**Product**
Battery rail transfer cart with a scissor lift, for 1 t loads.

**Who needs it and why**
Workshops that move dies, coils and part-built machines between stations at different heights. Today this takes a forklift and a driver. The cart should do it unattended, or by hand control when wanted.

**Use**
- Payload 1,000 kg, its centre up to 100 mm off the middle of the deck, either way
- Deck at least 1,200 x 450 mm
- Deck no higher than 800 mm above the rail head when lowered, at least 1,300 mm when raised
- Full lift, loaded, within 30 s
- Travel at 15 m/min or more on level track
- Stops at set stations within 10 mm
- 100 cycles (one full lift, one run out and back) in an 8 h shift on one charge
- Side push of 500 N at the raised deck

**Size and mass**
- At most 2,500 mm long and 1,000 mm wide, over everything
- At most 1,200 kg empty, so that the site hoist can set it on the track

**Track**
- Light rail 24 kg/m: 107 mm high, head 51 mm wide
- 600 mm between the heads
- 5 m long, at least 2.5 m of travel, no end buffers: the cart must stop before the rails end

**Environment and safety**
- Indoors, dusty, 5 to 40 °C
- EN 1570-1 as the guide for the lift: no fall if a hose breaks, limited overload, protection where the platform closes on the body
- Safe access underneath for service

**Business**
- 30 a year, built to order
- Works cost at most €12,000

**Maker**
A general fabrication and machine shop with cutting, forming, welding, machining, grinding and painting, and the usual suppliers of castings, forgings, mouldings, heat treatment, plating, hydraulics and electrics.

**Design reasoning**

**What the loads come to**

I allow 1,040 kg for the cart, so it weighs 2,040 kg laden: 20 kN on four wheels. The rams raise the payload, a platform of about 130 kg and, in effect, half of a 115 kg scissor: 1,188 kg, or 11.7 kN. At 30 carts a year and €12,000 each, costly dedicated tooling is out. The structure is laser-cut plate and sawn section, welded; drive, hydraulics and electrics are bought.

**A scissor sunk into the body**

A lowered scissor with its deck stacks 365 mm high here. On top of a closed body 650 mm above the rail, the deck would lie at about 1,015 mm, against the 800 allowed. So the body is an open tub and the scissor stands on a frame inside it. Closed bays at the ends take power pack and controls in front, desk and terminals behind.

Four screw jacks could also lift the deck, but they need four gearboxes and linking shafts, which the price can't bear. A two-stage scissor doubles arms and pivots for a rise that one stage reaches. One stage with 1,330 mm between end pins swings from 8 to 46 degrees and lifts about 770 mm.

**Where the rams push**

The flat start sizes the hydraulics. A horizontal ram drawing the lower rollers toward the fixed pivots would need 11.7 kN / tan 8.15° = 82 kN. I set two rams against tall lugs on the inner frame, where the deck first rises 3.3 mm per millimetre of stroke. They need 39 kN, 19.3 kN each, which is 98 bar on a 50 mm piston. The relief valve is sealed at 120 bar, or 23.5 kN each. The pump's 4 L/min moves both rams at 17 mm/s, so 340 mm of stroke takes 20 s.

**Arms and pivots**

The arms are 110 x 20 mm S355. With the load off centre both ways, the worst place is the inner arm beside its torque tube: about 6.5 kN·m on a section modulus of 40,300 mm³ gives 160 MPa. Cross tubes keep each pair of arms square.

The rams push the lower pivots with about 18.5 kN each at rated load. These eyes are widened by welded bosses to take two bronze bushes, each 21 mm long on a 30 mm pin: 18,500 / (2 x 30 x 21) = 15 MPa. A nut clamps each scissor pin to one lug or arm, so that only the bushes turn. Welded frames vary in width, so every bushed eye has 3.5 mm of room a side, taken up by shims to 0.5 mm.

Rollers of 62 mm run captive in channels milled to 64 mm inside. Captive, because the outer frame works as a see-saw and its lower rollers press upward.

**Wheels, axles and housings**

The 250 mm wheels are cast 42CrMo4 with hardened treads, single-flanged, with 5 mm of play to each rail. They are pressed and keyed on through axles of C45. Spherical roller bearings forgive housings that sit on a welded body. The ductile-iron housings bolt up into inverted V seats bent from 12 mm plate. Two faces at 90 degrees set each axle's height and its place along the rails without dowels, and a wheelset drops out downward. Sand casting suits 120 housings a year, as its patterns are cheap.

**One driven axle**

Rolling at 2% takes 400 N and accelerating at 0.2 m/s² takes 410 N: 810 N in all. The rear axle carries about 10 kN, which at a grip of 0.15 holds 1,500 N, so one driven axle is enough. A 0.75 kW motor gives 4.8 N·m at 1,500 rpm. Through 60:1 at 94% and a 125 mm wheel radius that makes about 2,150 N at 19.6 m/min. The reducer's hollow shaft sits on the axle, which saves a chain and its guard.

Position comes from a laser rangefinder, since a wheel encoder would count slip.

**Stopping before the rails end**

A cam beside the rail opens a safety switch just beyond each end of the travel. At 0.33 m/s the cart rolls 26 mm while relay and brake act, then slides 73 mm at 1,500 N / 2,040 kg: about 100 mm. On greasy rail I expect about 170 mm. The rails run on 450 mm past the wheels.

**Battery for a shift**

A lift takes 40 A for 20 s and the two runs 20 A for 18 s: 0.32 Ah. A hundred cycles use 32 Ah, and the controls at 3 A another 24 Ah. Four 12 V, 100 Ah lead-acid blocks cover the 56 Ah when new; lithium would save mass that the limit doesn't require, at a higher price. The blocks lie low between the axles in a folded tray, which slides out as a drawer through the far side. At a friction of 0.15 to 0.2, its 144 kg need 210 to 280 N on the handle.

**Holding, resting and propping**

A check valve and a normally closed solenoid valve hold the platform, and each ram has a burst valve in its port. Lowered, the platform rests on four polyurethane pads; under the rated load these give 3 mm, and it lies on steel blocks. For service a hinged prop holds the empty platform. It leans 20 degrees past upright on a backrest, and its tongue enters a hole in the platform's frame.

**Cables and hoses**

Motor and charging leads run in the far conduit, signals and control circuits in the near one. The battery's leads and the travel switch's lead have conduits of their own. Two hoses pass through one large grommet in the front bulkhead, and rise to the rams' feet with enough slack to follow their swing. The desk's cables end in one plug, so the rear cover lifts off.

**Assembly and service**

1. Weld and ream the rams' foot lugs on their loose beam. Weld the frame and ream the pivot lugs while it is open. Then close the tub and paint.
2. Build the wheelsets, with the gearmotor on its axle before the wheels, and bolt them in from below.
3. Fit the power pack. Shim and pin the inner scissor frame, add the rams, then the outer frame and the prop.
4. Slide the platform on to its rollers and pin it.
5. Fit shelf, desk, covers and battery; bleed, set the switches and test with load.

The scissor pins are greased through their heads.

**Check against the brief**

- Payload 1,000 kg, 100 mm off centre: not yet shown. Friction brings the 98 bar to about 110, close under the relief's 120; load test to follow. The arm's 160 MPa stay below its yield of 345, but fatigue at the torque tube's weld must be calculated before release.
- Deck: met, 1,384 x 524 mm.
- Deck height above the rail: met, 701 mm lowered and about 1,470 mm raised.
- Lift time: met by calculation, 20 s.
- Speed: met, 19.6 m/min.
- Stopping within 10 mm: to be tested.
- Unattended or by hand: PLC, desk and radio are provided; to be tested. The obstacle sensors act only through the PLC, not the safety relay. Before release, the risk to people on the track must be assessed and safety-rated detection chosen to suit.
- 100 cycles on a charge: 56 Ah by calculation, below the 80% discharge at which lifting is locked out, with new blocks. The capacity lost to ageing and at 5 °C is still to be reckoned in; to be tested.
- Side push: met against tipping, by calculation. 500 N at 1.47 m tips with 0.74 kN·m; the empty cart resists with 3.3 kN·m. The raised deck's sway is to be tested.
- Size: met, 2,264 mm over the sensors and 870 mm over the lifting lugs.
- Mass: 1,040 kg estimated; to be weighed.
- Track: met, with 2.9 m of travel. Stopping distance to be tested, greasy rail included.
- Dust and 5 to 40 °C: lip seals at the wheel bearings and bellows on the rods; to be tested.
- Hose break: burst valves fitted; to be tested. The first to shut can leave its ram with the whole load, 2 x 98 = 196 bar against the rated 180, so rams with a higher rating are needed before release.
- Overload: missed. From its rests the table picks up no more than about 1.25 t, but there is no load sensor, and near the top the rams could push 2.7 t. Before release, an overload cut-out that allows for the height must stop both pump and lowering until the excess is taken off; to be tested at several heights. Brought down, 2.7 t would put 98 bar x 2,888 / 1,188 = 238 bar on rams rated for 180. The pressure allowed at each height, and how the height is measured, have still to be worked out.
- Protection where the platform closes: missed. Gaps of 68 to 102 mm remain round the deck and no trip edge is fitted. Nothing in the well has to be reached in use, but that doesn't replace a guard. Before release, a trip edge all round the platform's lower edge must stop the descent within the edge's give; to be tested. That give against the stopping distance, the edge's room beside the rests and the prop's handle, and a lead to the moving platform have still to be worked out. The model still lacks both this trip edge and the overload cut-out.
- Service access: a prop is fitted, for the empty platform only. Its strength isn't shown: its bending over the backrest, under about 1.8 kN, needs a sum and then a test.
- Cost: not costed; the sum, with cut-out, trip edge, higher-rated rams and safety-rated detection in it, must still be held against the €12,000. Lead-acid blocks, welded plate and section, a single driven axle and bought units serve it.

design.py (build123d, millimetres) builds the pieces and their assembly, and ends with product, the parts list, where each made piece names the folder of its shop programs. Its other words: bodies: what moves as one, the first standing still; joins: how the copies of a body hold; joints: a tree, each at 0 in the pose drawn; stops: copies that meet at the end of a range; loops: pins that close a linkage; couples: gears, screws, belts and cables; followers: pushed along until they touch; springs: their two ends; cables: drawn only; order: each copy with the way it comes from, and how far; show: about six seconds of the product at work; stands: false if it is held, hung or bolted down; mounted: what a wall, door or bench holds; carries: the load of its use; yearly: how many are made in a year; spec: the ratings, loads, sizes and flows of such a product; drives: what moves each axis; tools: tool points with their payload; unit: two parts of one bought reducer or screw. Part 1 of 5:

FILE: design.py
"""Battery rail transfer cart with scissor lift, 1 t. x runs along the rails from the front face, y across, z up from the floor."""

from functools import cache
from math import acos, atan2, cos, degrees, hypot, radians, sin, sqrt, tan

from build123d import *


# ---------------------------------------------------------------- sizes: track (light rail 24 kg/m, GB/T 11264)
GAUGE = 600
RAIL_H, RAIL_HEAD, RAIL_FOOT, RAIL_WEB = 107, 51, 92, 11
RAIL_START, RAIL_L = -900, 5000  # the rails run on 450 past the wheels at each end of the travel
RAIL_Y = (GAUGE + RAIL_HEAD) / 2
RAIL_BITE = 0.04
TRAVEL = (-900, 2000)

# ---------------------------------------------------------------- sizes: tub
LENGTH, WIDTH, HEIGHT = 2120, 820, 600
BOTTOM = RAIL_H + 50
RIM = BOTTOM + HEIGHT
SEAM = BOTTOM + 206
WALL, LOWER_WALL, INSET = 6, 8, 25
NOTCH_CORNER = 12  # where the wheels' notches meet the lower edge
UPPER_IN = WIDTH / 2 - WALL
LOWER_OUT = WIDTH / 2 - INSET
LOWER_IN = LOWER_OUT - LOWER_WALL
SIDE_L = LENGTH - 2 * WALL
LEDGE_W, LEDGE_T = 45, 8
LEDGE_IN = UPPER_IN - LEDGE_W
POST, POST_WALL, TUBE_CAP_T = 40, 3, 4  # square tube of rims and posts
WALL_POST_X, WALL_RIB_X, WALL_RIB_W = 1010, (700, 1400), 30
WELL = (285, 1830)  # the open part, between the bulkheads
DESK_X, DESK_SLOPE, DESK_L = 1955, 39, 215
DESK_FOOT = RIM - (LENGTH - DESK_X) * tan(radians(DESK_SLOPE))
RIM_L = DESK_X - 5 - WALL
RIM_Y = UPPER_IN - POST / 2
COVER_T, COVER_LAP, COVER_BEND, LID_HOLE = 4, 3, 4, 8
RIVET_NUT_HOLE, RIVET_NUT_HEAD = 9, 0.6  # M6 with a reduced head, on which the covers lie
COVER_Z = RIM + RIVET_NUT_HEAD
FRONT_COVER_SCREWS_X, REAR_COVER_SCREWS_X = (40, 245), (1860, 1925)
CLEAT_W, CLEAT_L, CLEAT_DOWN = 40, 50, 150
HATCH_W, HATCH_Z, HATCH_GAP = 400, (182, 445), 1
HATCH_SCREW_Y, HATCH_SCREW_Z, HATCH_HOLE = 185, (200, 422), (6.6, 13.5)  # ISO 10642 M6
HATCH_STRIP = (40, 250)
FLOOR_T = 5
DOOR_L, DOOR_T, DOOR_SCREW_Z = 816, 4, (285, 340)  # the battery's door in the far side

# ---------------------------------------------------------------- sizes: frame in the tub
CROSS_BEAM, CROSS_BEAM_X = (50, 100, 4), (670, 1430, 1960)  # wide, high, wall
LONG_BEAM, LONG_BEAM_Y = (60, 80, 5), 225
ANCHOR_BEAM = (80, 80, 8)
SADDLE_CHEEK, SADDLE_DEEP, WELD_GAP = 16, 66, 0.2  # the cylinders' lugs straddle their beam
ANCHOR_L = 2 * LONG_BEAM_Y - LONG_BEAM[0]
BED = SEAM + LONG_BEAM[1]  # top of the frame
CONDUIT_D, CONDUIT_WALL, CONDUIT_Y, CONDUIT_Z, CONDUIT_PAST = 42, 2, 330, 580, 8
CONDUIT_L = WELL[1] - WELL[0] + 2 * (WALL + CONDUIT_PAST)
FEED_AT, FEED_L = (LONG_BEAM_Y + (LONG_BEAM[0] + CONDUIT_D) / 2, 410), 450  # y, z and length of the conduit of the battery's leads
FEED_X = WELL[0] - WALL - CONDUIT_PAST + FEED_L / 2
GUARD_D, GUARD_L = 25, 520  # the conduit that takes the travel switch's lead past the driven wheel, 30 above its flange
GUARD_AT, GUARD_X = (-LONG_BEAM_Y - (LONG_BEAM[0] + GUARD_D) / 2, 420), WELL[1] + WALL + CONDUIT_PAST - GUARD_L / 2

# ---------------------------------------------------------------- sizes: running gear
WHEEL_D, FLANGE_D, WHEEL_W, FLANGE_W = 250, 290, 80, 23
HUB_D, WHEEL_RIM_D, WHEEL_WEB = 110, 196, 36
WHEEL_Y = GAUGE / 2 - 25  # back of the flange, which has 5 of play to its rail
AXLE_X, AXLE_Z = (450, 1640), RAIL_H + WHEEL_D / 2
AXLE_D, WHEEL_SEAT_D, JOURNAL_D, AXLE_END = 60, 55, 50, 400
WHEEL_PRESS, BEARING_PRESS = 0.08, 0.022  # H7/u6, and m5 in the bearing's bore
WHEEL_PILOT, PILOT_PLAY = 11, 0.1  # on this much of its seat the wheel still turns, and finds its key
WHEEL_KEY, DRIVE_KEY = (70, 16, 10, 6, 4.3), (70, 18, 11, 7, 4.4)  # DIN 6885: long, wide, high, depth in shaft and in hub
KEY_PRESS = 0.02  # P9 in the shaft
CENTRE_D = 8  # centre holes in the axle ends
BEARING_OD, BEARING_W = 90, 23  # spherical roller bearing 22210
SEAL_OD, SEAL_W = 75, 8  # DIN 3760
COLLAR_D, COLLAR_Y = 60, WHEEL_Y + WHEEL_W + 0.5  # the seal's track and the bearing's abutment, which is 57 at least
HOUSING_Y, HOUSING_W, HOUSING_BOSS, HOUSING_CORNER = 359, 44, 144, 50
BEARING_Y = HOUSING_Y + 11
FOOT_T, FOOT_END, SPOT_D, SPOT_DEEP = 24, 118, 32, 2
SEAT_FACE, SEAT_T, SEAT_BEND, SEAT_END, SEAT_W = 80, 12, 45, 128, 52  # the V: its faces stand at 90 degrees
SEAT_BACK = SEAT_FACE + SEAT_T
SEAT_BOLT, BOLT_Y, BOLT_HOLE = 92, HOUSING_Y + HOUSING_W / 2, 18
SEAT_BOLT_IN = BOLT_Y - (WIDTH / 2 - SEAT_W)  # from the seat's inner edge
WINDOW_W, WINDOW_H = 25, 28  # each keeps a nut from turning
SEAT_RIB_AT, SEAT_RIB_H, SEAT_RIB_T, SEAT_RIB_W = 30, 65, 8, 23
SEAT_TOP = AXLE_Z + (SEAT_FACE - SEAT_BEND) * sqrt(2) + SEAT_BEND + SEAT_T
EYE_AT, EYE_T, EYE_FOOT, EYE_Z, EYE_OUT, EYE_R, EYE_HOLE = 172, 12, 245, 333, 28, 22, 20  # lifting lugs
CAP_D, CAP_T, CAP_PCD, CAP_ROOM_D = 140, 10, 116, 78
CAP_SPIGOT = HOUSING_Y + HOUSING_W - BEARING_Y - BEARING_W - 0.2  # the bearing floats 0.2
CAP_TAP_DEEP, CAP_DRILL_DEEP, NIPPLE_AT = 16, 21, 26
CIRCLIPS = {25: (23.9, 1.2, 1.3, 3, 4.4), 50: (47, 2, 2.15, 5.1, 6.9), 60: (57, 2, 2.15, 5.8, 7.4)}  # DIN 471: groove, thick, slot, wide, lug

# ---------------------------------------------------------------- sizes: travel drive
DRIVE_Y, CASE_W, SLEEVE_W, SLEEVE_D = -85, 110, 120, 80
GEAR_R = ((13, 97.5), (8, 64))  # pinion and wheel of the output and the input stage
LAYSHAFT_X = sum(GEAR_R[0])
MOTOR_X = LAYSHAFT_X + sum(GEAR_R[1])
MOTOR_D, MOTOR_L, BRAKE_D, BRAKE_L = 118, 240, 103, 43
MOTOR_BOX_Y, MOTOR_BOX_Z, MOTOR_GLAND_X, MOTOR_GLAND_L = 230, 86, 14, 18
TORQUE_Z, TORQUE_W, TORQUE_PLATE_T = 225, 36, 8
# the torque lug floats on a shoulder screw, ISO 7379, whose nut can't draw the fork's plates together
SHOULDER_SCREW_D = 12  # shoulder diameter, h8
SHOULDER_SCREW_L = 60  # shoulder length, +0.25 / 0
SHOULDER_SCREW_M = 10  # thread, major diameter
SHOULDER_SCREW_PITCH = 1.5  # thread pitch
SHOULDER_SCREW_B = 16  # thread length below the shoulder, neck included
SHOULDER_SCREW_NECK = 7.91  # neck diameter between thread and shoulder
SHOULDER_SCREW_NECKW = 3  # neck length, without thread
SHOULDER_SCREW_RELIEF = 2  # grinding relief under the head, where the shoulder doesn't guide
SHOULDER_SCREW_HEAD = 18  # head diameter
SHOULDER_SCREW_K = 8  # head height
SHOULDER_SCREW_HEX = 6  # hexagon socket, across flats
SHOULDER_SCREW_SOCKET = 4.9  # socket depth
TORQUE_FORK = SHOULDER_SCREW_L - 2 * TORQUE_PLATE_T - 0.5
# for towing, a bolt through the far side pushes the brake's lever over by the 7 degrees that free it, and keeps it there; a 13 spanner works it
BRAKE_Y = CASE_W / 2 + MOTOR_L + BRAKE_L / 2  # from the middle of the case
LEVER_L, LEVER_T, LEVER_PAD, LEVER_SWING, YOKE, YOKE_PIN = 110, 6, 24, 8, (108, 114, 16), 8  # yoke: inside, outside, wide
RELEASE_D, RELEASE_PITCH, RELEASE_L, RELEASE_GAP, RELEASE_NUT_H = 8, 1.25, 170, 3, 6.8
RELEASE_X, RELEASE_END = AXLE_X[1] + MOTOR_X + LEVER_L, DRIVE_Y + BRAKE_Y + LEVER_T / 2 + RELEASE_GAP + RELEASE_L
RELEASE_TURN = 360 * (RELEASE_END - RELEASE_NUT_H - LOWER_OUT) / RELEASE_PITCH  # until head, lock nut and wall meet

# ---------------------------------------------------------------- sizes: scissor
ARM_HALF, ARM_OFFSET, ARM_W, ARM_T, ARM_NOSE, ARM_STRAIGHT = 665, 25, 110, 20, 30, 570
TILT, TILT_LOW = 39, 6  # of the arms' edges: as drawn, and lowered
ARM_R, ARM_SKEW = hypot(ARM_HALF, ARM_OFFSET), degrees(atan2(ARM_OFFSET, ARM_HALF))
RUN, RISE = ARM_R * cos(radians(TILT + ARM_SKEW)), ARM_R * sin(radians(TILT + ARM_SKEW))
PIVOT_X, LUG_H, LUG_T, LUG_W = 1720, 40, 15, 60
PIVOT_Z = BED + LUG_H
CENTRE_X, CENTRE_Z = PIVOT_X - RUN, PIVOT_Z + RISE
ROLLER_X, TOP_PIN_Z = PIVOT_X - 2 * RUN, PIVOT_Z + 2 * RISE
LOWERED = 2 * RISE - 2 * ARM_R * sin(radians(TILT_LOW + ARM_SKEW))  # how far the platform sinks
BUSH_OD, BUSH_PRESS, BUSH_L, BUSH_FLANGE = 36, 0.06, 9, (48, 2)  # the gap between an eye's two bushes spreads the grease
# Each bushed eye has 3.5 of room on both sides. Frame and forks may be 2 out in their widths, a fork 1 in its gap and each plate 0.4 thick:
# that takes 3.1 a side at most. Shims, picked on fitting, leave 0.5 of play; they are drawn as one ring of their mean thickness
SHIM, SHIM_PLAY = (30, 42, 3), 0.5  # DIN 988
ARM_GAP = BUSH_FLANGE[1] + SHIM[2] + SHIM_PLAY
OUTER_Y = 195
INNER_Y = OUTER_Y - ARM_T - ARM_GAP
CROSS_TUBE, TORQUE_TUBE = (80, 40, 4), (100, 100, 8)
OUTER_TUBE_AT, INNER_TUBE_AT = (435, 30), ((500, 30), (-520, -30))  # along and across the arm
TORQUE_TUBE_AT, ROD_PIN_AT, ROD_LUG_R = -295, (-145, 170), 32
PIN_D, PIN_PLAY, PIN_HEAD, PIN_THREAD, PIN_THREAD_L, PIN_WASHER_T = 30, 0.04, (44, 6), 20, 30, 3
PIN_RELIEF, PIN_UNDERCUT = (16.4, 4), 1  # the thread's: diameter and width; the shoulders': radius
PIN_FLOAT, PIN_STEP = 2, 24  # the play under the pivot pins' heads; the step by which each pin is clamped in a lug or arm
PIN_SOCKET, LEAD_IN = (14, 6), 0.5  # the hexagon that holds a pin against its nut; the chamfer of each reamed eye
GREASE_WAY, GREASE_OUTLET, NIPPLE_POCKET, NIPPLE_H, NIPPLE_TAP = 5, 3, (14.2, 9), 3, 7.5
BOSS_D, BOSS_T = 52, 12  # on both faces of the lower pivots' eyes
LONG_BUSH_L = BUSH_L + BOSS_T  # a lower pivot's 18.5 kN press its two bushes with 15 MPa
BUSH_BORE = PIN_D + 0.12  # it closes by its interference, and leaves the pin 0.1 of play
TRACK, TRACK_WEB, TRACK_Y = (80, 45, 8), 9, 255  # channel: high, wide, flange as milled; its wall as rolled; its back
LOWER_TRACK_X = (360, 850)
ROLLER_D, ROLLER_W, ROLLER_Y, ROLLER_BORE = 62, 25, 214, 28
STUB_D, STUB_COLLAR, STUB_END = 25, 45, 244
STUB_CLIP_Y = ROLLER_Y + ROLLER_W + 1.5

# ---------------------------------------------------------------- sizes: lift cylinders
CYL_Y, CYL_FOOT = 55, (600, 515)
CYL_BORE, CYL_ROD, CYL_TUBE, CYL_CAP, CYL_STROKE, CYL_CLOSED, CYL_BARREL = 50, 30, 60, 72, 350, 650, 527
CYL_PIN, CYL_EYE, CYL_EYE_W, CYL_BASE, CYL_PISTON = 25, 50, 30, 52, 40
PORT_X, PORT_Z, PORT_D, HOSE_Z, VENT_X = 56, 40, 16.7, 62, 490  # G 3/8; the port opens behind the piston when the platform is down
VENT_D, VENT_Z = 3, (CYL_BORE + CYL_ROD) / 4  # the gland's drillings from the breather to the rod side of the piston
GLAND_SLOT = (14, 8, 3)  # for a hook spanner: long, wide, deep
CYL_FLOAT = 2  # on each side of an eye, so that a cylinder finds both its welded forks
CYL_LUG_Y = (CYL_EYE_W + LUG_T) / 2 + CYL_FLOAT
CYL_PIN_GRIP, CYL_PIN_OUT = 2 * CYL_LUG_Y + LUG_T, 12
KEEPER, KEEPER_DEEP, KEEPER_SCREW = (56, 20, 5), 4, 17  # DIN 15058 type: it lies in a slot of the pin
KEEPER_OFF = CYL_PIN / 2 - KEEPER_DEEP + KEEPER[1] / 2
BELLOWS_D, BELLOWS_FOLDS, BELLOWS_SHORT, BELLOWS_CUFF = 54, 26, 60, (38, 5)


def rod_pin(tilt):
    """x and z of the rods' pins when the arms lie at this tilt."""
    along, across, a = ARM_HALF + ROD_PIN_AT[0], ARM_OFFSET + ROD_PIN_AT[1], radians(tilt)
    return PIVOT_X - along * cos(a) + across * sin(a), PIVOT_Z + along * sin(a) + across * cos(a)


def cylinder_length(tilt):
    return hypot(rod_pin(tilt)[0] - CYL_FOOT[0], rod_pin(tilt)[1] - CYL_FOOT[1])


CYL_L = cylinder_length(TILT)
CYL_WAY = ((rod_pin(TILT)[0] - CYL_FOOT[0]) / CYL_L, 0, (rod_pin(TILT)[1] - CYL_FOOT[1]) / CYL_L)
LIFT = (cylinder_length(TILT_LOW) - CYL_L, CYL_CLOSED + CYL_STROKE - CYL_L)
BELLOWS_L = CYL_L - CYL_BARREL - BELLOWS_SHORT

# ---------------------------------------------------------------- sizes: platform
DECK_X, DECK_L, DECK_W, DECK_T, DECK_LAP = 380, 1380, 520, 8, 2
DECK_TUBE, RISER, RISER_R, SKIRT_T, UPPER_TRACK_L = (50, 70, 4), 18, 3, 5, 690
DECK_MID = DECK_X + DECK_L / 2
DECK_RIB_X = [DECK_MID + 115 * k for k in range(-5, 6)]
RISERS = len(DECK_RIB_X) + 2
JOIST = (50, 40, 4)
JOIST_X = [*DECK_RIB_X[2::3], *[DECK_X + DECK_L - k * JOIST[0] for k in (1.5, 0.5)]]
HANGER = DECK_TUBE[1] - JOIST[1]  # from the frame's underside up to the joists
FRAME_Z = TOP_PIN_Z + LUG_H  # underside of the platform's frame
RISER_Z = FRAME_Z + DECK_TUBE[1]
DECK_TOP = RISER_Z + RISER + DECK_T
STRIKER_AT, STRIKER_OUT, STRIKER_L = (JOIST_X[-1], 90), 17, 30
BRACKET_W, BRACKET_T, BRACKET_Y = 36, 4, (-26, 60)  # from the striker
PLUG_X, PLUG_D = 610, 50
PLUG_SINK = 3  # the hole's countersink, and how far the plug stays below the web that guides the stub axle
PLUG_AT = PLUG_X - DECK_X - UPPER_TRACK_L / 2

# ---------------------------------------------------------------- sizes: rests, prop and limit switches
REST_X, REST_Y, PAD_D, PAD_H, REST_CAP_T, REST_CAP_L = (430, 1625), 230, 40, 30, 8, 80
PAD_SINK, STOP_T = 3, 12  # when the pads have given this much, the platform lies on steel blocks beside them
STOP_H = PAD_H - PAD_SINK
REST_TOP = (FRAME_Z - LOWERED - TRACK[0] - PAD_H, FRAME_Z - LOWERED - PAD_H)  # of the front and the rear caps
REST_FOOT = (BED + TRACK[0], BED)
REST_L = tuple(top - REST_CAP_T - foot for top, foot in zip(REST_TOP, REST_FOOT))
PROP_X, PROP_L, PROP_TUBE, PROP_CAP_T, PROP_SHORT = 1320, 700, 30, 8, 15  # the tube ends short of the cap's shoulders
PROP_LEAN = 20  # raised, it leans this far past upright on its backrest; 4 N at its head would lift it off
PROP_SLEEVE, PROP_HOLE = (12.5, 18, PROP_TUBE + 1), 18.2
PROP_BLOCK, PROP_BLOCK_X, BACKREST_AT, PROP_FOOT = (40, PROP_SLEEVE[2], 12), 740, 60, (110, 70, 8)
PROP_Y, PROP_Z = -REST_Y - (PROP_TUBE + PROP_CAP_T) / 2, BED + TRACK[0] + PROP_BLOCK[2] + PROP_TUBE / 2
PROP_LUG_Y, PROP_LUG_X = (PROP_SLEEVE[2] + WALL) / 2, (-30, 70)
PROP_SHOULDER, PROP_TONGUE, PROP_SOCKET = 50, (26, 10, 25), 32  # the tongue (root, tip, high) enters a hole in the platform's side tube
PROP_SOCKET_X = PROP_X + PROP_L * sin(radians(PROP_LEAN))
HANDLE_D, HANDLE_AT, HANDLE_LEGS, HANDLE_BEND, HANDLE_R = 12, 400, (45, 52, 80), 40, 24  # its grip stands clear of the platform's edge
SWITCH_D, SWITCH_L, UP_SWITCH_X = 18, 60, 798  # inductive, M18 x 1; its range takes up the arm's sideways spring under an off-centre load
UP_SWITCH_AT = UP_SWITCH_X - sum(LOWER_TRACK_X) / 2
DOWN_SWITCH, DOWN_BUSH, PLUNGER = (54, 21, 40), (14, 17), (8, 12)  # body; its M14 x 1 bush; plunger: diameter and free height
PLUNGER_TRAVEL, PLUNGER_PRESSED = 8, 3  # it trips at 2; pressed: as the platform meets its pads, set at the striker; on the steel stops 2 are left
SWITCH_PLATE_Z = FRAME_Z - LOWERED - STRIKER_OUT + PLUNGER_PRESSED - PLUNGER[1] - DOWN_BUSH[1]
DOWN_LEAD_Z = SWITCH_PLATE_Z - DOWN_SWITCH[2] + 12
# A cam at the near rail's foot begins just beyond each end of the travel, and holds the switch open for 430. From full speed the laden cart
# stops in 96 on dry rail, and in 171 on a greasy one with the load forward: 70 or 145 of sliding, after 0.08 s for relay and brake.
CAM_L, CAM_PAST, CAM_Y = 400, 25, RAIL_FOOT / 2 - RAIL_Y
TRAVEL_SWITCH_D, TRAVEL_SWITCH_L, TRAVEL_NUT_H = 30, 100, 5  # inductive, M30 x 1.5
TRAVEL_SWITCH_AT, TRAVEL_PLATE_Z = (1300, CAM_Y + TRACK[1] / 2, TRACK[0] + 10), BOTTOM + 3
CAM_X = [TRAVEL_SWITCH_AT[0] + end + way * (CAM_PAST + CAM_L / 2) for end, way in zip(TRAVEL, (-1, 1))]

# ---------------------------------------------------------------- sizes: battery and power pack
BATTERY, BATTERY_PLAY, POLE_AT, POLE_H = (330, 172, 215), 3.5, (130, 34), 10
BATTERY_CORNER, PACKING, PACKING_UP = 8, (30, 5), 6  # foam round each block's foot, squeezed 30% into the play
TRAY_T, TRAY_Y, TRAY_BEND, TRAY_Z = 3, (-200, 270), 3, RAIL_H + 13  # a drawer, which comes out over the far rail on to a pallet truck
TRAY_BAR, TRAY_BOLT_Y, TRAY_HOLE, TRAY_PLAY = (40, 12), 245, 13, 4  # a tapped bar on each flange, by which two bolts fix it
RUNNER, RUNNER_HOLE = (50, 8), 11  # the drawer slides on an angle under each of two cross beams
SLIDE_T, SLIDE_SCREW_Y, SLIDE_HOLE, SLIDE_SUNK = 6, (-170, 15, 200), (5.5, 13), 0.9  # a strip under each flange: at a friction of 0.15 to 0.2, 210 to 280 N draw the 144 kg
FLANGE_HOLE, LIMITER = 6.6, (11, 20, 5.8)  # for the strips' screws; the steel ring in each strip on which the tray's bolt draws up
TRAY_TOP = SEAM - CROSS_BEAM[1] - TRAY_PLAY - TRAY_BAR[1]
SLIDE_Z = TRAY_TOP - TRAY_T - SLIDE_T
RUNNER_Z = SLIDE_Z - RUNNER[1]
TRAY_W, TRAY_MID = TRAY_Y[1] - TRAY_Y[0], sum(TRAY_Y) / 2
TRAY_H, TRAY_SPAN = TRAY_TOP - TRAY_Z, CROSS_BEAM_X[1] - CROSS_BEAM_X[0] + TRAY_BAR[0]
TRAY_BOLTS = [(x, TRAY_BOLT_Y) for x in CROSS_BEAM_X[:2]]
BAY_L = CROSS_BEAM_X[1] - CROSS_BEAM_X[0] - CROSS_BEAM[0]
TRAY_L, BAY_COVER = BAY_L - 6, (BAY_L + 60, ANCHOR_L - 2, 3)
BOW_D, BOW_R, BOW_Y, BOW_Z = 18, 40, (210, 345), 195  # the drawer's handle: its bar, its bends, and its legs from their ends to the grip behind the door
BOW_HALF = (TRAY_L - BOW_D) / 2 - TRAY_T
# Drawn out by 340, the drawer has its middle still just inside the runners' ends. There a block on each side meets a sleeve that is bolted under the runner.
DRAW_OUT, CATCH_AT, CATCH_SLEEVE, CATCH_PLAY = 340, (38, 345), (8.4, 16, 13), 3  # the bolt: from the runner's heel, and y
CATCH_BLOCK_Y = CATCH_AT[1] - DRAW_OUT - (CATCH_SLEEVE[1] + POST) / 2
DOOR_SCREWS = [(x, z) for x in CROSS_BEAM_X[:2] for z in DOOR_SCREW_Z]
TRAY_X = (CROSS_BEAM_X[0] + CROSS_BEAM_X[1]) / 2
FENCE_T, FENCE_H = 5, 40  # round and between the four blocks
BATTERY_X, BATTERY_Y = [TRAY_X + side * ((BATTERY[0] + FENCE_T) / 2 + BATTERY_PLAY) for side in (-1, 1)], BATTERY[1] / 2 + BATTERY_PLAY + 4  # the tie rods stand between the rows
FENCE_X, FENCE_Y = BATTERY[0] + 2 * BATTERY_PLAY + FENCE_T / 2, BATTERY_Y + BATTERY[1] / 2 + BATTERY_PLAY
STRAP, TIE_X, TIE_L, TIE_HOLE, TIE_SEAT = (220, 70, 6), 90, 235, 9, 8.2  # the tie rods are welded into the tray, flush underneath
TIES = [(x + side * TIE_X, 0) for x in BATTERY_X for side in (-1, 1)]
BATTERY_TOP = TRAY_Z + TRAY_T + BATTERY[2]
LEAD_Y, LEAD_UP = BATTERY_Y + POLE_AT[1], 9  # the leads leave the poles sideways
FUSE_AT, FUSE_SCREWS = (978, 230), [(0, -56), (0, 56)]  # main fuse and connector stand on the tray, behind the door
CONNECTOR_AT, CONNECTOR_SCREWS = (830, 230), [(0, -62), (0, 62)]
TRAY_SCREWS = [(at[0] + y, at[1] - x) for at, screws in ((FUSE_AT, FUSE_SCREWS), (CONNECTOR_AT, CONNECTOR_SCREWS)) for x, y in screws]
PACK_X, PACK_BLOCK, PACK_AXIS, PACK_BOLT, PACK_PORT = 140, (120, 70, 170), 100, 41, (17, 140)
PACK_Z = BOTTOM + FLOOR_T

# ---------------------------------------------------------------- sizes: electrics
# units on the end walls: y, z, and the height of their two screws above and below that
LAMP_Y, LAMP_SCREW, SENSOR_SCREW, RANGER_SCREW, RADIO_SCREW, SOCKET_SCREW = 265, 30, 18, 60, 40, 40
FRONT_LAMPS = [(side * LAMP_Y, 559, LAMP_SCREW) for side in (-1, 1)]
FRONT_SENSOR, RANGER, SOCKET = (0, 655, SENSOR_SCREW), (358, 277, RANGER_SCREW), (-345, 305, SOCKET_SCREW)
RANGER_LEAD_Z = 415
REAR_LAMPS = [(side * LAMP_Y, 530, LAMP_SCREW) for side in (-1, 1)]
REAR_SENSOR, RADIO = (0, 560, SENSOR_SCREW), (115, 470, RADIO_SCREW)
FRONT_UNITS, REAR_UNITS = [*FRONT_LAMPS, FRONT_SENSOR, RANGER], [*REAR_LAMPS, REAR_SENSOR, RADIO, SOCKET]
BUTTON_DOWN, BUTTON_Y, BUTTON_HOLE = 100, (-140, -95, -50, -5), 22.5
DRIVE_OFF_Y, KEY_Y, RESET_Y, STOP_Y = 45, 95, 145, 210
OPERATOR_Y = (*BUTTON_Y, DRIVE_OFF_Y, KEY_Y, RESET_Y, STOP_Y)
GAUGE_Y, GAUGE_D, GAUGE_HOLE, DESK_PLUG_Y, DESK_PLUG_SCREW = 290, 52, 52.5, -215, 30
ISOLATOR_X, ISOLATOR_Z, ISOLATOR_SCREW = 140, 290, 24  # its key stands out of the far side
SHELF_T, SHELF_TOP, SHELF_X, SHELF_W, SHELF_ANGLE, SHELF_SCREW_Y = 5, 473, (14, 271), 700, (30, 5), 340
SHELF_SCREW_X = (WALL + 18, WELL[0] - WALL - 18)
BASE_T, STUD_H = 4, 14
# units on the shelf: their middle, and their screws from there
CONTROLLER_AT, CONTROLLER_SCREWS = (95, 235), [(x, y) for x in (-45, 45) for y in (-82, 82)]
CONTACTOR_AT, CONTACTOR_SCREWS = ((75, 100), (75, 15)), [(0, -32), (0, 32)]
BRANCH_AT, BRANCH_SCREWS = ((185, -55), (230, -55)), [(0, -30), (0, 30)]  # fuses of the charging socket and the converter
CONVERTER_AT, CONVERTER_SCREWS = (90, -105), [(x, y) for x in (-40, 40) for y in (-62, 62)]
PLC_AT, SAFETY_AT, DIN_SCREWS = (90, -255), (160, 62), [(0, -66), (0, 66)]
RAIL_SCREWS = [(at[0] + x, at[1] + y) for at in (PLC_AT, SAFETY_AT) for x, y in DIN_SCREWS]
BOARD_AT, BOARD, BOARD_POST = (200, -245), (100, 140, 2), 10
BOARD_SCREWS = [(x, y) for x in (-45, 45) for y in (-65, 65)]
BOARD_OUTPUTS = dict(zip(("main", "pump", "valve", "brake", "lamps"), [(-36, 48 - 24 * k) for k in range(5)]))
BOARD_PLUGS = {"supply": (31, 48), "plc": (31, 4), "stop": (31, -48), **BOARD_OUTPUTS}
SHELF_UNITS = [(CONTROLLER_AT, CONTROLLER_SCREWS), *[(at, CONTACTOR_SCREWS) for at in CONTACTOR_AT], *[(at, BRANCH_SCREWS) for at in BRANCH_AT], (CONVERTER_AT, CONVERTER_SCREWS)]
SHELF_SCREWS = [(at[0] + x, at[1] + y) for at, screws in SHELF_UNITS for x, y in screws]
STRIP_AT, STRIP_L, STRIP_SCREWS = (1905, -10), 380, [(0, -198), (0, 198)]
# grommets: y and z in the bulkheads, x and y in shelf and floor
SMALL_HOLE, WIDE_HOLE, HOSE_HOLE = 20, 40, 70
FRONT_GROMMET, HOSE_GROMMET = (-335, 525), (0, PACK_Z + PACK_PORT[1])
REAR_GROMMET = (STRIKER_AT[1], DOWN_LEAD_Z)
SHELF_GROMMETS, MOTOR_GROMMET, FLOOR_GROMMETS = [(215, 190), (222, 100)], (1864, 250), [(1912, 235), (2060, -340)]

SIDES = (-1, 1)
LOW = (Align.CENTER, Align.CENTER, Align.MIN)
HIGH = (Align.CENTER, Align.CENTER, Align.MAX)
CUT = Mode.SUBTRACT


# ---------------------------------------------------------------- stock
def tube_radius(wall):
    return 1.5 * wall


def tube(length, w, h, wall):
    """Rectangular tube along x, about the origin."""
    with BuildPart() as part:
        with BuildSketch(Plane.YZ):
            RectangleRounded(w, h, tube_radius(wall))
            RectangleRounded(w - 2 * wall, h - 2 * wall, tube_radius(wall) - wall, mode=CUT)
        extrude(amount=length / 2, both=True)
    return part.part


def tube_cap(w, h, wall):
    """A plate that is welded on the end of a tube."""
    with BuildPart() as part:
        with BuildSketch():
            RectangleRounded(w, h, tube_radius(wall))
        extrude(amount=TUBE_CAP_T)
    return part.part


def bar(length, w, h, r=0):
    """Flat or square bar along x, about the origin."""
    with BuildPart() as part:
        Box(length, w, h)
        if r:
            fillet(part.edges().filter_by(Axis.X), r)
    return part.part


def channel(length, flange=TRACK[2]):
    """Channel along x: its back lies on z = 0, its flanges stand up. As a roller track it has them milled parallel inside."""
    high, wide, _ = TRACK
    with BuildPart() as part:
        Box(length, high, wide, align=LOW)
        with Locations((0, 0, TRACK_WEB)):
            Box(length, high - 2 * flange, wide, align=LOW, mode=CUT)
    return part.part


def angle_bar(length, leg, wall):
    """Along x, with its heel on that axis."""
    with BuildPart() as part:
        Box(length, leg, leg, align=(Align.CENTER, Align.MIN, Align.MIN))
        with Locations((0, wall, wall)):
            Box(length, leg, leg, align=(Align.CENTER, Align.MIN, Align.MIN), mode=CUT)
    return part.part


def pipe(length, d=CONDUIT_D):
    """Conduit along x, about the origin."""
    with BuildPart() as part:
        with BuildSketch(Plane.YZ):
            Circle(d / 2)
            Circle(d / 2 - CONDUIT_WALL, mode=CUT)
        extrude(amount=length / 2, both=True)
    return part.part


def turned(*profile):
    """A piece turned about z from its half section (radius, z)."""
    with BuildPart() as part:
        with BuildSketch(Plane.XZ):
            with BuildLine():
                Polyline(*profile, close=True)
            make_face()
        revolve(axis=Axis.Z)
    return part.part


def drum(d, start, end, at=(0, 0), axis="y"):
    """A round body from start to end: along y through (x, z), or along x through (y, z)."""
    middle = (start + end) / 2
    with BuildPart() as part:
        with Locations(Location((at[0], middle, at[1]), (90, 0, 0)) if axis == "y" else Location((middle, *at), (0, 90, 0))):
            Cylinder(d / 2, abs(end - start))
    return part.part


# ---------------------------------------------------------------- tub: plates lie in their own xy plane
def vee(across, along, side=1):
    """x and z from the axle's middle of a point given square to and down along one face of the V."""
    return side * (across + along) / sqrt(2), (across - along) / sqrt(2)


def wheel_notch():
    end = vee(SEAT_BACK, SEAT_END)
    with BuildSketch() as notch:
        Polygon((-end[0], -WHEEL_D), (end[0], -WHEEL_D), end, (0, SEAT_BACK * sqrt(2)), (-end[0], end[1]), align=None)
        fillet(notch.vertices().sort_by(Axis.Y)[-1], SEAT_BEND + SEAT_T)
        for side in SIDES:  # windows for the nuts
            with Locations(Location(vee(SEAT_BACK, SEAT_BOLT, side), -side * 45)):
                RectangleRounded(WINDOW_W, 2 * WINDOW_H, 2)
    return notch.sketch


def make_lower_side_wall():
    with BuildPart() as part:
        with BuildSketch() as flat:
            with Locations((LENGTH / 2, (BOTTOM + SEAM) / 2)):
                Rectangle(SIDE_L, SEAM - BOTTOM)
            with Locations(*[(x, AXLE_Z) for x in AXLE_X]):
                add(wheel_notch(), mode=CUT)
            fillet(flat.vertices().group_by(Axis.Y)[0].sort_by(Axis.X)[1:-1], NOTCH_CORNER)
        extrude(amount=LOWER_WALL)
    return part.part


def far_lower_wall(end):
    """The lower wall of the far side, from the battery's opening to the cart's front (end -1) or rear (end 1).
    Ledge, upper wall and rim bridge the opening as one girder, with about 8 MPa in the wall and 20 across the ledge."""
    with BuildPart() as part:
        add(make_lower_side_wall())
        with Locations((TRAY_X - end * (LENGTH - BAY_L) / 2, SEAM / 2)):
            Box(LENGTH, SEAM, LOWER_WALL, align=LOW, mode=CUT)
        with Locations((TRAY_X, (SEAM - CROSS_BEAM[1]) / 2)):
            Box(BAY_L + 2 * CROSS_BEAM[0], SEAM - CROSS_BEAM[1], LOWER_WALL, align=LOW, mode=CUT)  # the drawer's flanges pass under the cross beams
        with Locations(*[(x, z) for x, z in DOOR_SCREWS if end * (x - TRAY_X) > 0]):
            Hole(6 / 2)  # M6
    return part.part


def make_far_front_wall():
    with BuildPart() as part:
        add(far_lower_wall(-1))
        with Locations((ISOLATOR_X, ISOLATOR_Z)):
            Hole(14)
            with Locations((0, -ISOLATOR_SCREW), (0, ISOLATOR_SCREW)):
                Hole(4.5 / 2)
    return part.part


def make_far_rear_wall():
    with BuildPart() as part:
        add(far_lower_wall(1))
        with Locations((RELEASE_X, AXLE_Z)):
            Hole(RELEASE_D / 2)  # M8
    return part.part


def make_battery_door():
    with BuildPart() as part:
        with BuildSketch():
            with Locations((TRAY_X, (BOTTOM + SEAM) / 2)):
                RectangleRounded(DOOR_L, SEAM - BOTTOM - 4, 5)
        extrude(amount=DOOR_T)
        with Locations(*DOOR_SCREWS):
            Hole(LID_HOLE / 2)
    return part.part


def make_upper_side_wall():
    foot = DESK_FOOT + WALL * tan(radians(DESK_SLOPE))
    with BuildPart() as part:
        with BuildSketch() as flat:
            Polygon((WALL, SEAM), (LENGTH - WALL, SEAM), (LENGTH - WALL, foot), (DESK_X, RIM), (WALL, RIM), align=None)
            fillet(flat.vertices().group_by(Axis.Y)[-1].sort_by(Axis.X)[-1], COVER_BEND)
        extrude(amount=WALL)
    return part.part


def end_wall(top, units, lead_holes):
    with BuildPart() as part:
        with BuildSketch():
            with Locations((0, (BOTTOM + top) / 2)):
                Rectangle(WIDTH, top - BOTTOM)
            with Locations(*lead_holes):
                Circle(SMALL_HOLE / 2, mode=CUT)
        extrude(amount=WALL)
        with Locations(*[(y, z + side * screw, WALL) for y, z, screw in units for side in SIDES]):
            Hole(4.5 / 2)
    return part.part


def make_front_wall():
    with BuildPart() as part:
        add(end_wall(RIM, FRONT_UNITS, [unit[:2] for unit in FRONT_UNITS[:3]] + [(RANGER[0], RANGER_LEAD_Z)]))
        with BuildSketch():
            with Locations((0, sum(HATCH_Z) / 2)):
                RectangleRounded(HATCH_W, HATCH_Z[1] - HATCH_Z[0], 4)
        extrude(amount=WALL, mode=CUT)
    return part.part


def make_rear_wall():
    return end_wall(DESK_FOOT, REAR_UNITS, [unit[:2] for unit in REAR_UNITS])


def bulkhead(lower_part):
    half = [*lower_part, (LEDGE_IN, SEAM), (LEDGE_IN, SEAM + LEDGE_T), (UPPER_IN, SEAM + LEDGE_T), (UPPER_IN, RIM - POST), (UPPER_IN - POST, RIM - POST), (UPPER_IN - POST, RIM)]
    with BuildPart() as part:
        with BuildSketch():
            Polygon(*half, *[(-y, z) for y, z in reversed(half)], align=None)
            with Locations(*[(side * CONDUIT_Y, CONDUIT_Z) for side in SIDES]):
                Circle(CONDUIT_D / 2, mode=CUT)
        extrude(amount=WALL)
    return part.part


def make_front_bulkhead():
    with BuildPart() as part:
        add(bulkhead([(LOWER_IN, BOTTOM), (LOWER_IN, SEAM)]))
        with Locations(FRONT_GROMMET):
            Hole(SMALL_HOLE / 2)
        with Locations(HOSE_GROMMET):
            Hole(HOSE_HOLE / 2)
        with Locations(FEED_AT):
            Hole(CONDUIT_D / 2)
    return part.part


def make_rear_bulkhead():
    with BuildPart() as part:
        add(bulkhead([]))
        with Locations(REAR_GROMMET):
            Hole(SMALL_HOLE / 2)
        with Locations(GUARD_AT):
            Hole(GUARD_D / 2)
    return part.part


def make_front_floor():
    with BuildPart() as part:
        with Locations((WELL[0] / 2, 0)):
            Box(WELL[0] - 2 * WALL, 2 * LOWER_IN, FLOOR_T, align=LOW)
        with Locations(*[(PACK_X + side * PACK_BOLT, 0) for side in SIDES]):
            Hole(11 / 2)
    return part.part


def make_rear_floor():
    with BuildPart() as part:
        with Locations(((WELL[1] + LENGTH) / 2, 0)):
            Box(LENGTH - WELL[1] - 2 * WALL, 2 * LEDGE_IN, FLOOR_T, align=LOW)
        with Locations(MOTOR_GROMMET):
            Hole(WIDE_HOLE / 2)
        with Locations(*FLOOR_GROMMETS):
            Hole(SMALL_HOLE / 2)
        with Locations(STRIP_AT), Locations(*STRIP_SCREWS):
            Hole(5 / 2)  # M5
    return part.part


def make_ledge():
    return bar(SIDE_L, LEDGE_W, LEDGE_T)


def make_rim():
    with BuildPart() as part:
        add(tube(RIM_L, POST, POST, POST_WALL))
        with Locations(*[(x - WALL - RIM_L / 2, 0, POST / 2) for x in FRONT_COVER_SCREWS_X + REAR_COVER_SCREWS_X]):
            Hole(RIVET_NUT_HOLE / 2, 2 * POST_WALL)
    return part.part


def make_wall_post():
    return tube(RIM - POST - SEAM - LEDGE_T, POST, POST, POST_WALL)


def make_wall_rib():
    return bar(RIM - POST - SEAM - LEDGE_T, WALL_RIB_W, WALL)


def make_desk_cleat():
    with BuildPart() as part:
        Box(CLEAT_L, CLEAT_W, WALL, align=LOW)
        Hole(6 / 2)  # M6
    return part.part


def make_hatch_strip():
    with BuildPart() as part:
        with Locations((0, sum(HATCH_SCREW_Z) / 2)):
            Box(HATCH_STRIP[0] + 10, HATCH_STRIP[1], WALL, align=LOW)
        with Locations(*[(-10, z) for z in HATCH_SCREW_Z]):
            Hole(6 / 2)  # M6
    return part.part


def make_hatch():
    with BuildPart() as part:
        with BuildSketch():
            with Locations((0, sum(HATCH_Z) / 2)):
                RectangleRounded(HATCH_W - 2 * HATCH_GAP, HATCH_Z[1] - HATCH_Z[0] - 2 * HATCH_GAP, 3)
        extrude(amount=WALL)
        with Locations(*[(side * HATCH_SCREW_Y, z, WALL) for side in SIDES for z in HATCH_SCREW_Z]):
            CounterSinkHole(HATCH_HOLE[0] / 2, HATCH_HOLE[1] / 2, counter_sink_angle=90)
    return part.part


def make_front_cover():
    with BuildPart() as part:
        with BuildSketch():
            with Locations(((WELL[0] - COVER_LAP) / 2, 0)):
                RectangleRounded(WELL[0] + COVER_LAP, WIDTH + 2 * COVER_LAP, 3)
        extrude(amount=COVER_T)
        with Locations(*[(x, side * RIM_Y) for x in FRONT_COVER_SCREWS_X for side in SIDES]):
            Hole(LID_HOLE / 2)
    return part.part


DESK = Plane((0, 0, 0), x_dir=(cos(radians(DESK_SLOPE)), 0, -sin(radians(DESK_SLOPE))), z_dir=(sin(radians(DESK_SLOPE)), 0, cos(radians(DESK_SLOPE))))


def make_rear_cover():
    """Its origin is the corner under the fold."""
    back, a = WELL[1] - DESK_X, radians(DESK_SLOPE)
    tip = (DESK_L * cos(a), -DESK_L * sin(a))
    with BuildPart() as part:
        with BuildSketch(Plane.XZ) as section:
            Polygon((back, 0), (0, 0), tip, (tip[0] + COVER_T * sin(a), tip[1] + COVER_T * cos(a)), (COVER_T * tan(a / 2), COVER_T), (back, COVER_T), align=None)
            fillet(section.vertices().sort_by_distance((0, 0, 0))[0], COVER_BEND)
            fillet(section.vertices().sort_by_distance((COVER_T * tan(a / 2), COVER_T, 0))[0], COVER_BEND + COVER_T)
        extrude(amount=WIDTH / 2, both=True)
        with Locations(*[(x - DESK_X, side * RIM_Y, COVER_T) for x in REAR_COVER_SCREWS_X for side in SIDES]):
            Hole(LID_HOLE / 2, COVER_T)
        with Locations(DESK):
            with Locations(*[(CLEAT_DOWN, side * RIM_Y, COVER_T) for side in SIDES]):
                Hole(LID_HOLE / 2, COVER_T)
            with Locations(*[(BUTTON_DOWN, y, COVER_T) for y in OPERATOR_Y]):
                Hole(BUTTON_HOLE / 2, COVER_T)  # IEC 60947-5-1
            with Locations((BUTTON_DOWN, GAUGE_Y, COVER_T)):
                Hole(GAUGE_HOLE / 2, COVER_T)
            with Locations(*[(BUTTON_DOWN, DESK_PLUG_Y + side * DESK_PLUG_SCREW, COVER_T) for side in SIDES]):
                Hole(4.5 / 2, COVER_T)
    return part.part


# ---------------------------------------------------------------- frame
def make_cross_beam():
    return tube(2 * LOWER_IN, *CROSS_BEAM)


def make_long_beam():
    return tube(WELL[1] - WELL[0], *LONG_BEAM)


def make_pivot_beam():
    return tube(ANCHOR_L, *ANCHOR_BEAM)


def make_cylinder_beam():
    return tube(ANCHOR_L, *ANCHOR_BEAM)


def make_conduit():
    return pipe(CONDUIT_L)


def make_battery_conduit():
    return pipe(FEED_L)


def make_switch_conduit():
    return pipe(GUARD_L, GUARD_D)


def make_lower_track():
    with BuildPart() as part:
        add(channel(LOWER_TRACK_X[1] - LOWER_TRACK_X[0]))
        with Locations((UP_SWITCH_AT, 0)):
            Hole(SWITCH_D / 2)  # M18 x 1
    return part.part


def make_shelf_angle():
    with BuildPart() as part:
        add(angle_bar(SHELF_W + 10, *SHELF_ANGLE))
        with Locations(*[(side * SHELF_SCREW_Y, SHELF_SCREW_X[0] - WALL) for side in SIDES]):
            Hole(5 / 2)  # M5
    return part.part


def make_tray_runner():
    with BuildPart() as part:
        add(angle_bar(2 * LOWER_IN, *RUNNER))
        with Locations(*[(side * TRAY_BOLT_Y, RUNNER[1] + CROSS_BEAM[0] / 2) for side in SIDES]):
            Hole(RUNNER_HOLE / 2)
        with Locations(*[(side * CATCH_AT[1], CATCH_AT[0]) for side in SIDES]):
            Hole(8 / 2)  # M8
    return part.part


def make_battery_cover():
    """It keeps what falls into the well off the poles."""
    with BuildPart() as part:
        Box(*BAY_COVER, align=LOW)
    return part.part


def make_battery_tray():
    wall, tip, t = TRAY_L / 2, TRAY_SPAN / 2, TRAY_T
    half = [(wall, 0), (wall, TRAY_H - t), (tip, TRAY_H - t), (tip, TRAY_H), (wall - t, TRAY_H), (wall - t, t)]
    with BuildPart() as part:
        with BuildSketch(Plane.XZ.offset(-TRAY_MID)) as section:
            Polygon(*half, *[(-x, z) for x, z in reversed(half)], align=None)
            for corners, radius in (((half[0], half[4]), TRAY_BEND + TRAY_T), ((half[1], half[5]), TRAY_BEND)):
                fillet([v for v in section.vertices() if (round(abs(v.X), 3), round(v.Y, 3)) in corners], radius)
        extrude(amount=TRAY_W / 2, both=True)
        with Locations(*[(x - TRAY_X, y) for x, y in TRAY_SCREWS]):
            Hole(5 / 2)  # M5
        with Locations(*[(x - TRAY_X, y) for x, y in TIES]):
            Hole(TIE_SEAT / 2)
        with Locations(*[(x - TRAY_X, y, TRAY_H) for x, y in TRAY_BOLTS]):
            Hole(TRAY_HOLE / 2)
        with Locations(*[(x - TRAY_X, y, TRAY_H) for x in CROSS_BEAM_X[:2] for y in SLIDE_SCREW_Y]):
            Hole(FLANGE_HOLE / 2)
    return part.part


def make_tray_bar():
    with BuildPart() as part:
        add(bar(TRAY_W, *TRAY_BAR))
        with Locations((TRAY_BOLT_Y - TRAY_MID, 0)):
            Hole(10 / 2)  # M10
        with Locations(*[(y - TRAY_MID, 0) for y in SLIDE_SCREW_Y]):
            Hole(5 / 2)  # M5
    return part.part


def make_slide_strip():
    """Along x, about the origin. It slides on its face toward -z, and its leading end is bevelled."""
    end, half = TRAY_W / 2, SLIDE_T / 2
    with BuildPart() as part:
        with BuildSketch(Plane.XZ):
            Polygon((SLIDE_T - end, -half), (end, -half), (end, half), (-end, half), align=None)
        extrude(amount=TRAY_BAR[0] / 2, both=True)
        with Locations((TRAY_BOLT_Y - TRAY_MID, 0)):
            Hole(LIMITER[1] / 2)
        with Locations(*[Plane((y - TRAY_MID, 0, -half), z_dir=(0, 0, -1)) for y in SLIDE_SCREW_Y]):
            CounterSinkHole(SLIDE_HOLE[0] / 2, SLIDE_HOLE[1] / 2, counter_sink_angle=90)
    return part.part


def make_tray_handle():
    """A bow whose legs are welded inside the tray's walls. A pull of 300 N bends it with 90 MPa."""
    start, grip = BOW_Y
    with BuildPart() as part:
        with BuildLine():
            FilletPolyline((-BOW_HALF, start), (-BOW_HALF, grip), (BOW_HALF, grip), (BOW_HALF, start), radius=BOW_R)
        with BuildSketch(Plane((-BOW_HALF, start, 0), z_dir=(0, 1, 0))):
            Circle(BOW_D / 2)
        sweep()
    return part.part


def make_tray_rail():
    return bar(2 * (FENCE_X + FENCE_T), FENCE_T, FENCE_H)


def make_tray_stop():
    return bar(2 * FENCE_Y, FENCE_T, FENCE_H)


def make_battery_strap():
    with BuildPart() as part:
        with BuildSketch():
            RectangleRounded(*STRAP[:2], 5)
            with Locations((-TIE_X, 0), (TIE_X, 0)):
                Circle(TIE_HOLE / 2, mode=CUT)
        extrude(amount=STRAP[2])
    return part.part

def make_torque_plate():
    """Its origin is the bolt."""
    high = SEAM - CROSS_BEAM[1] - TORQUE_Z
    return lug(CROSS_BEAM[0] - 12, high, 19, 13, TORQUE_PLATE_T)


def make_front_rest_post():
    return tube(REST_L[0], POST, POST, POST_WALL)


def make_rear_rest_post():
    return tube(REST_L[1], POST, POST, POST_WALL)


def make_rest_cap():
    with BuildPart() as part:
        with BuildSketch():
            Rectangle(REST_CAP_L, POST)
        extrude(amount=REST_CAP_T)
        Hole(8 / 2)  # M8
    return part.part


def make_stop_block():
    return bar(STOP_H, POST, STOP_T)


def leaning(along, behind):
    """x and z of a point given along the raised prop and square to it."""
    a = radians(PROP_LEAN)
    return along * sin(a) + behind * cos(a), along * cos(a) - behind * sin(a)


def make_prop():
    """Its origin is the hinge; it reaches toward -x."""
    reach = PROP_L - PROP_SHORT
    with BuildPart() as part:
        with Locations(((PROP_TUBE / 2 - reach) / 2, 0)):
            add(tube(reach + PROP_TUBE / 2, PROP_TUBE, PROP_TUBE, POST_WALL))
        with Locations(Plane.XZ):
            Hole(PROP_HOLE / 2)
    return part.part


def make_prop_cap():
    """It laps the prop's inner face. Its shoulders, on y = 0, lie level when the prop is raised."""
    root, tip, high = PROP_TONGUE
    half, lap = [(tip / 2, high), (root / 2, 0), (PROP_SHOULDER / 2, 0), (PROP_SHOULDER / 2, -10)], 75
    with BuildPart() as part:
        with BuildSketch():
            Polygon(*half, leaning(-lap, PROP_TUBE / 2 - 5), leaning(-lap, 5 - PROP_TUBE / 2), *[(-x, y) for x, y in reversed(half)], align=None)
        extrude(amount=PROP_CAP_T)
    return part.part


def make_prop_handle():
    """It rises along z from the origin, and is cranked toward -y."""
    with BuildPart() as part:
        with BuildLine(Plane.YZ):
            leg = Line((0, 0), (0, HANDLE_LEGS[0]))
            for way, long in zip((1, -1), HANDLE_LEGS[1:]):
                bend = JernArc(leg @ 1, leg % 1, HANDLE_R, way * HANDLE_BEND)
                leg = Line(bend @ 1, bend @ 1 + long * (bend % 1))
        with BuildSketch():
            Circle(HANDLE_D / 2)
        sweep()
        chamfer(part.faces().filter_by(Plane.XY).edges(), 1)
    return part.part


def make_prop_lug():
    """Its origin is the hinge; its horn carries the backrest."""
    r, foot, top = 20, BED + PROP_FOOT[2] - PROP_Z, BACKREST_AT + PROP_BLOCK[0] / 2 + WALL
    toe, horn = (PROP_LUG_X[0], foot), leaning(top, 5)
    with BuildPart() as part:
        with BuildSketch():
            Polygon(toe, (PROP_LUG_X[1], foot), leaning(top, PROP_TUBE / 2 + PROP_BLOCK[2] + WALL), horn, tangent(horn, (0, 0), r, 1), tangent(toe, (0, 0), r, -1), align=None)
            Circle(r)
            Circle(PROP_SLEEVE[0] / 2, mode=CUT)
        extrude(amount=WALL)
    return part.part


def make_prop_foot():
    with BuildPart() as part:
        Box(*PROP_FOOT, align=LOW)
    return part.part


def make_prop_block():
    return bar(*PROP_BLOCK)


def make_track_cam():
    return channel(CAM_L, TRACK_WEB)


def make_travel_switch_plate():
    """Its origin is the switch."""
    return lug(50, LOWER_IN + TRAVEL_SWITCH_AT[1], 25, TRAVEL_SWITCH_D + 0.5, WALL)


def make_switch_plate():
    """Its origin is the switch."""
    return lug(44, WELL[1] - STRIKER_AT[0], 22, DOWN_BUSH[0] + 0.5, WALL)


def make_shelf():
    with BuildPart() as part:
        with BuildSketch():
            with Locations((sum(SHELF_X) / 2, 0)):
                RectangleRounded(SHELF_X[1] - SHELF_X[0], SHELF_W, 5)
        extrude(amount=SHELF_T)
        with Locations(*SHELF_GROMMETS):
            Hole(WIDE_HOLE / 2)
        with Locations(*[(x, side * SHELF_SCREW_Y) for x in SHELF_SCREW_X for side in SIDES]):
            Hole(6.6 / 2)
        with Locations(*SHELF_SCREWS, *RAIL_SCREWS):
            Hole(5 / 2)  # M5
        with Locations(BOARD_AT), Locations(*BOARD_SCREWS):
            Hole(3 / 2)  # M3
    return part.part


def make_relay_board():
    with BuildPart() as part:
        Box(*BOARD, align=LOW)
        with Locations(*BOARD_SCREWS):
            Hole(3.2 / 2)
    return part.part


# ---------------------------------------------------------------- wheel seats
def make_housing_seat():
    """About the axle, with its faces square to x and y."""
    with BuildPart() as part:
        with BuildSketch() as section:
            Polygon((SEAT_FACE, -SEAT_END), (SEAT_BACK, -SEAT_END), (SEAT_BACK, SEAT_BACK), (-SEAT_END, SEAT_BACK), (-SEAT_END, SEAT_FACE), (SEAT_FACE, SEAT_FACE), align=None)
            fillet(section.vertices().sort_by_distance((SEAT_BACK, SEAT_BACK, 0))[0], SEAT_BEND + SEAT_T)
            fillet(section.vertices().sort_by_distance((SEAT_FACE, SEAT_FACE, 0))[0], SEAT_BEND)
        extrude(amount=SEAT_W)
        with Locations(Plane((SEAT_BACK, -SEAT_BOLT, SEAT_BOLT_IN), z_dir=(1, 0, 0)), Plane((-SEAT_BOLT, SEAT_BACK, SEAT_BOLT_IN), z_dir=(0, 1, 0))):
            Hole(BOLT_HOLE / 2, SEAT_T)
    return part.part


def make_seat_rib():
    with BuildPart() as part:
        with BuildSketch():
            Polygon((0, 0), (SEAT_RIB_W, 0), (SEAT_RIB_W, SEAT_RIB_H / 3), (SEAT_RIB_W - 7, SEAT_RIB_H), (0, SEAT_RIB_H), align=None)
        extrude(amount=SEAT_RIB_T)
    return part.part


def make_seat_gusset():
    with BuildPart() as part:
        Box(SEAT_RIB_W, SEAM - SEAT_TOP, SEAT_RIB_T, align=Align.MIN)
    return part.part


def make_lifting_lug():
    """Its edge on the wall lies on x = 0."""
    centre = (EYE_OUT, EYE_Z)
    with BuildPart() as part:
        with BuildSketch():
            Polygon((0, EYE_FOOT), (10, EYE_FOOT), tangent((10, EYE_FOOT), centre, EYE_R, 1), centre, (EYE_OUT, EYE_Z + EYE_R), (0, EYE_Z + EYE_R), align=None)
            with Locations(centre):
                Circle(EYE_R)
                Circle(EYE_HOLE / 2, mode=CUT)
        extrude(amount=EYE_T)
    return part.part


# ---------------------------------------------------------------- wheelsets
RECESS = (WHEEL_W - WHEEL_WEB) / 2
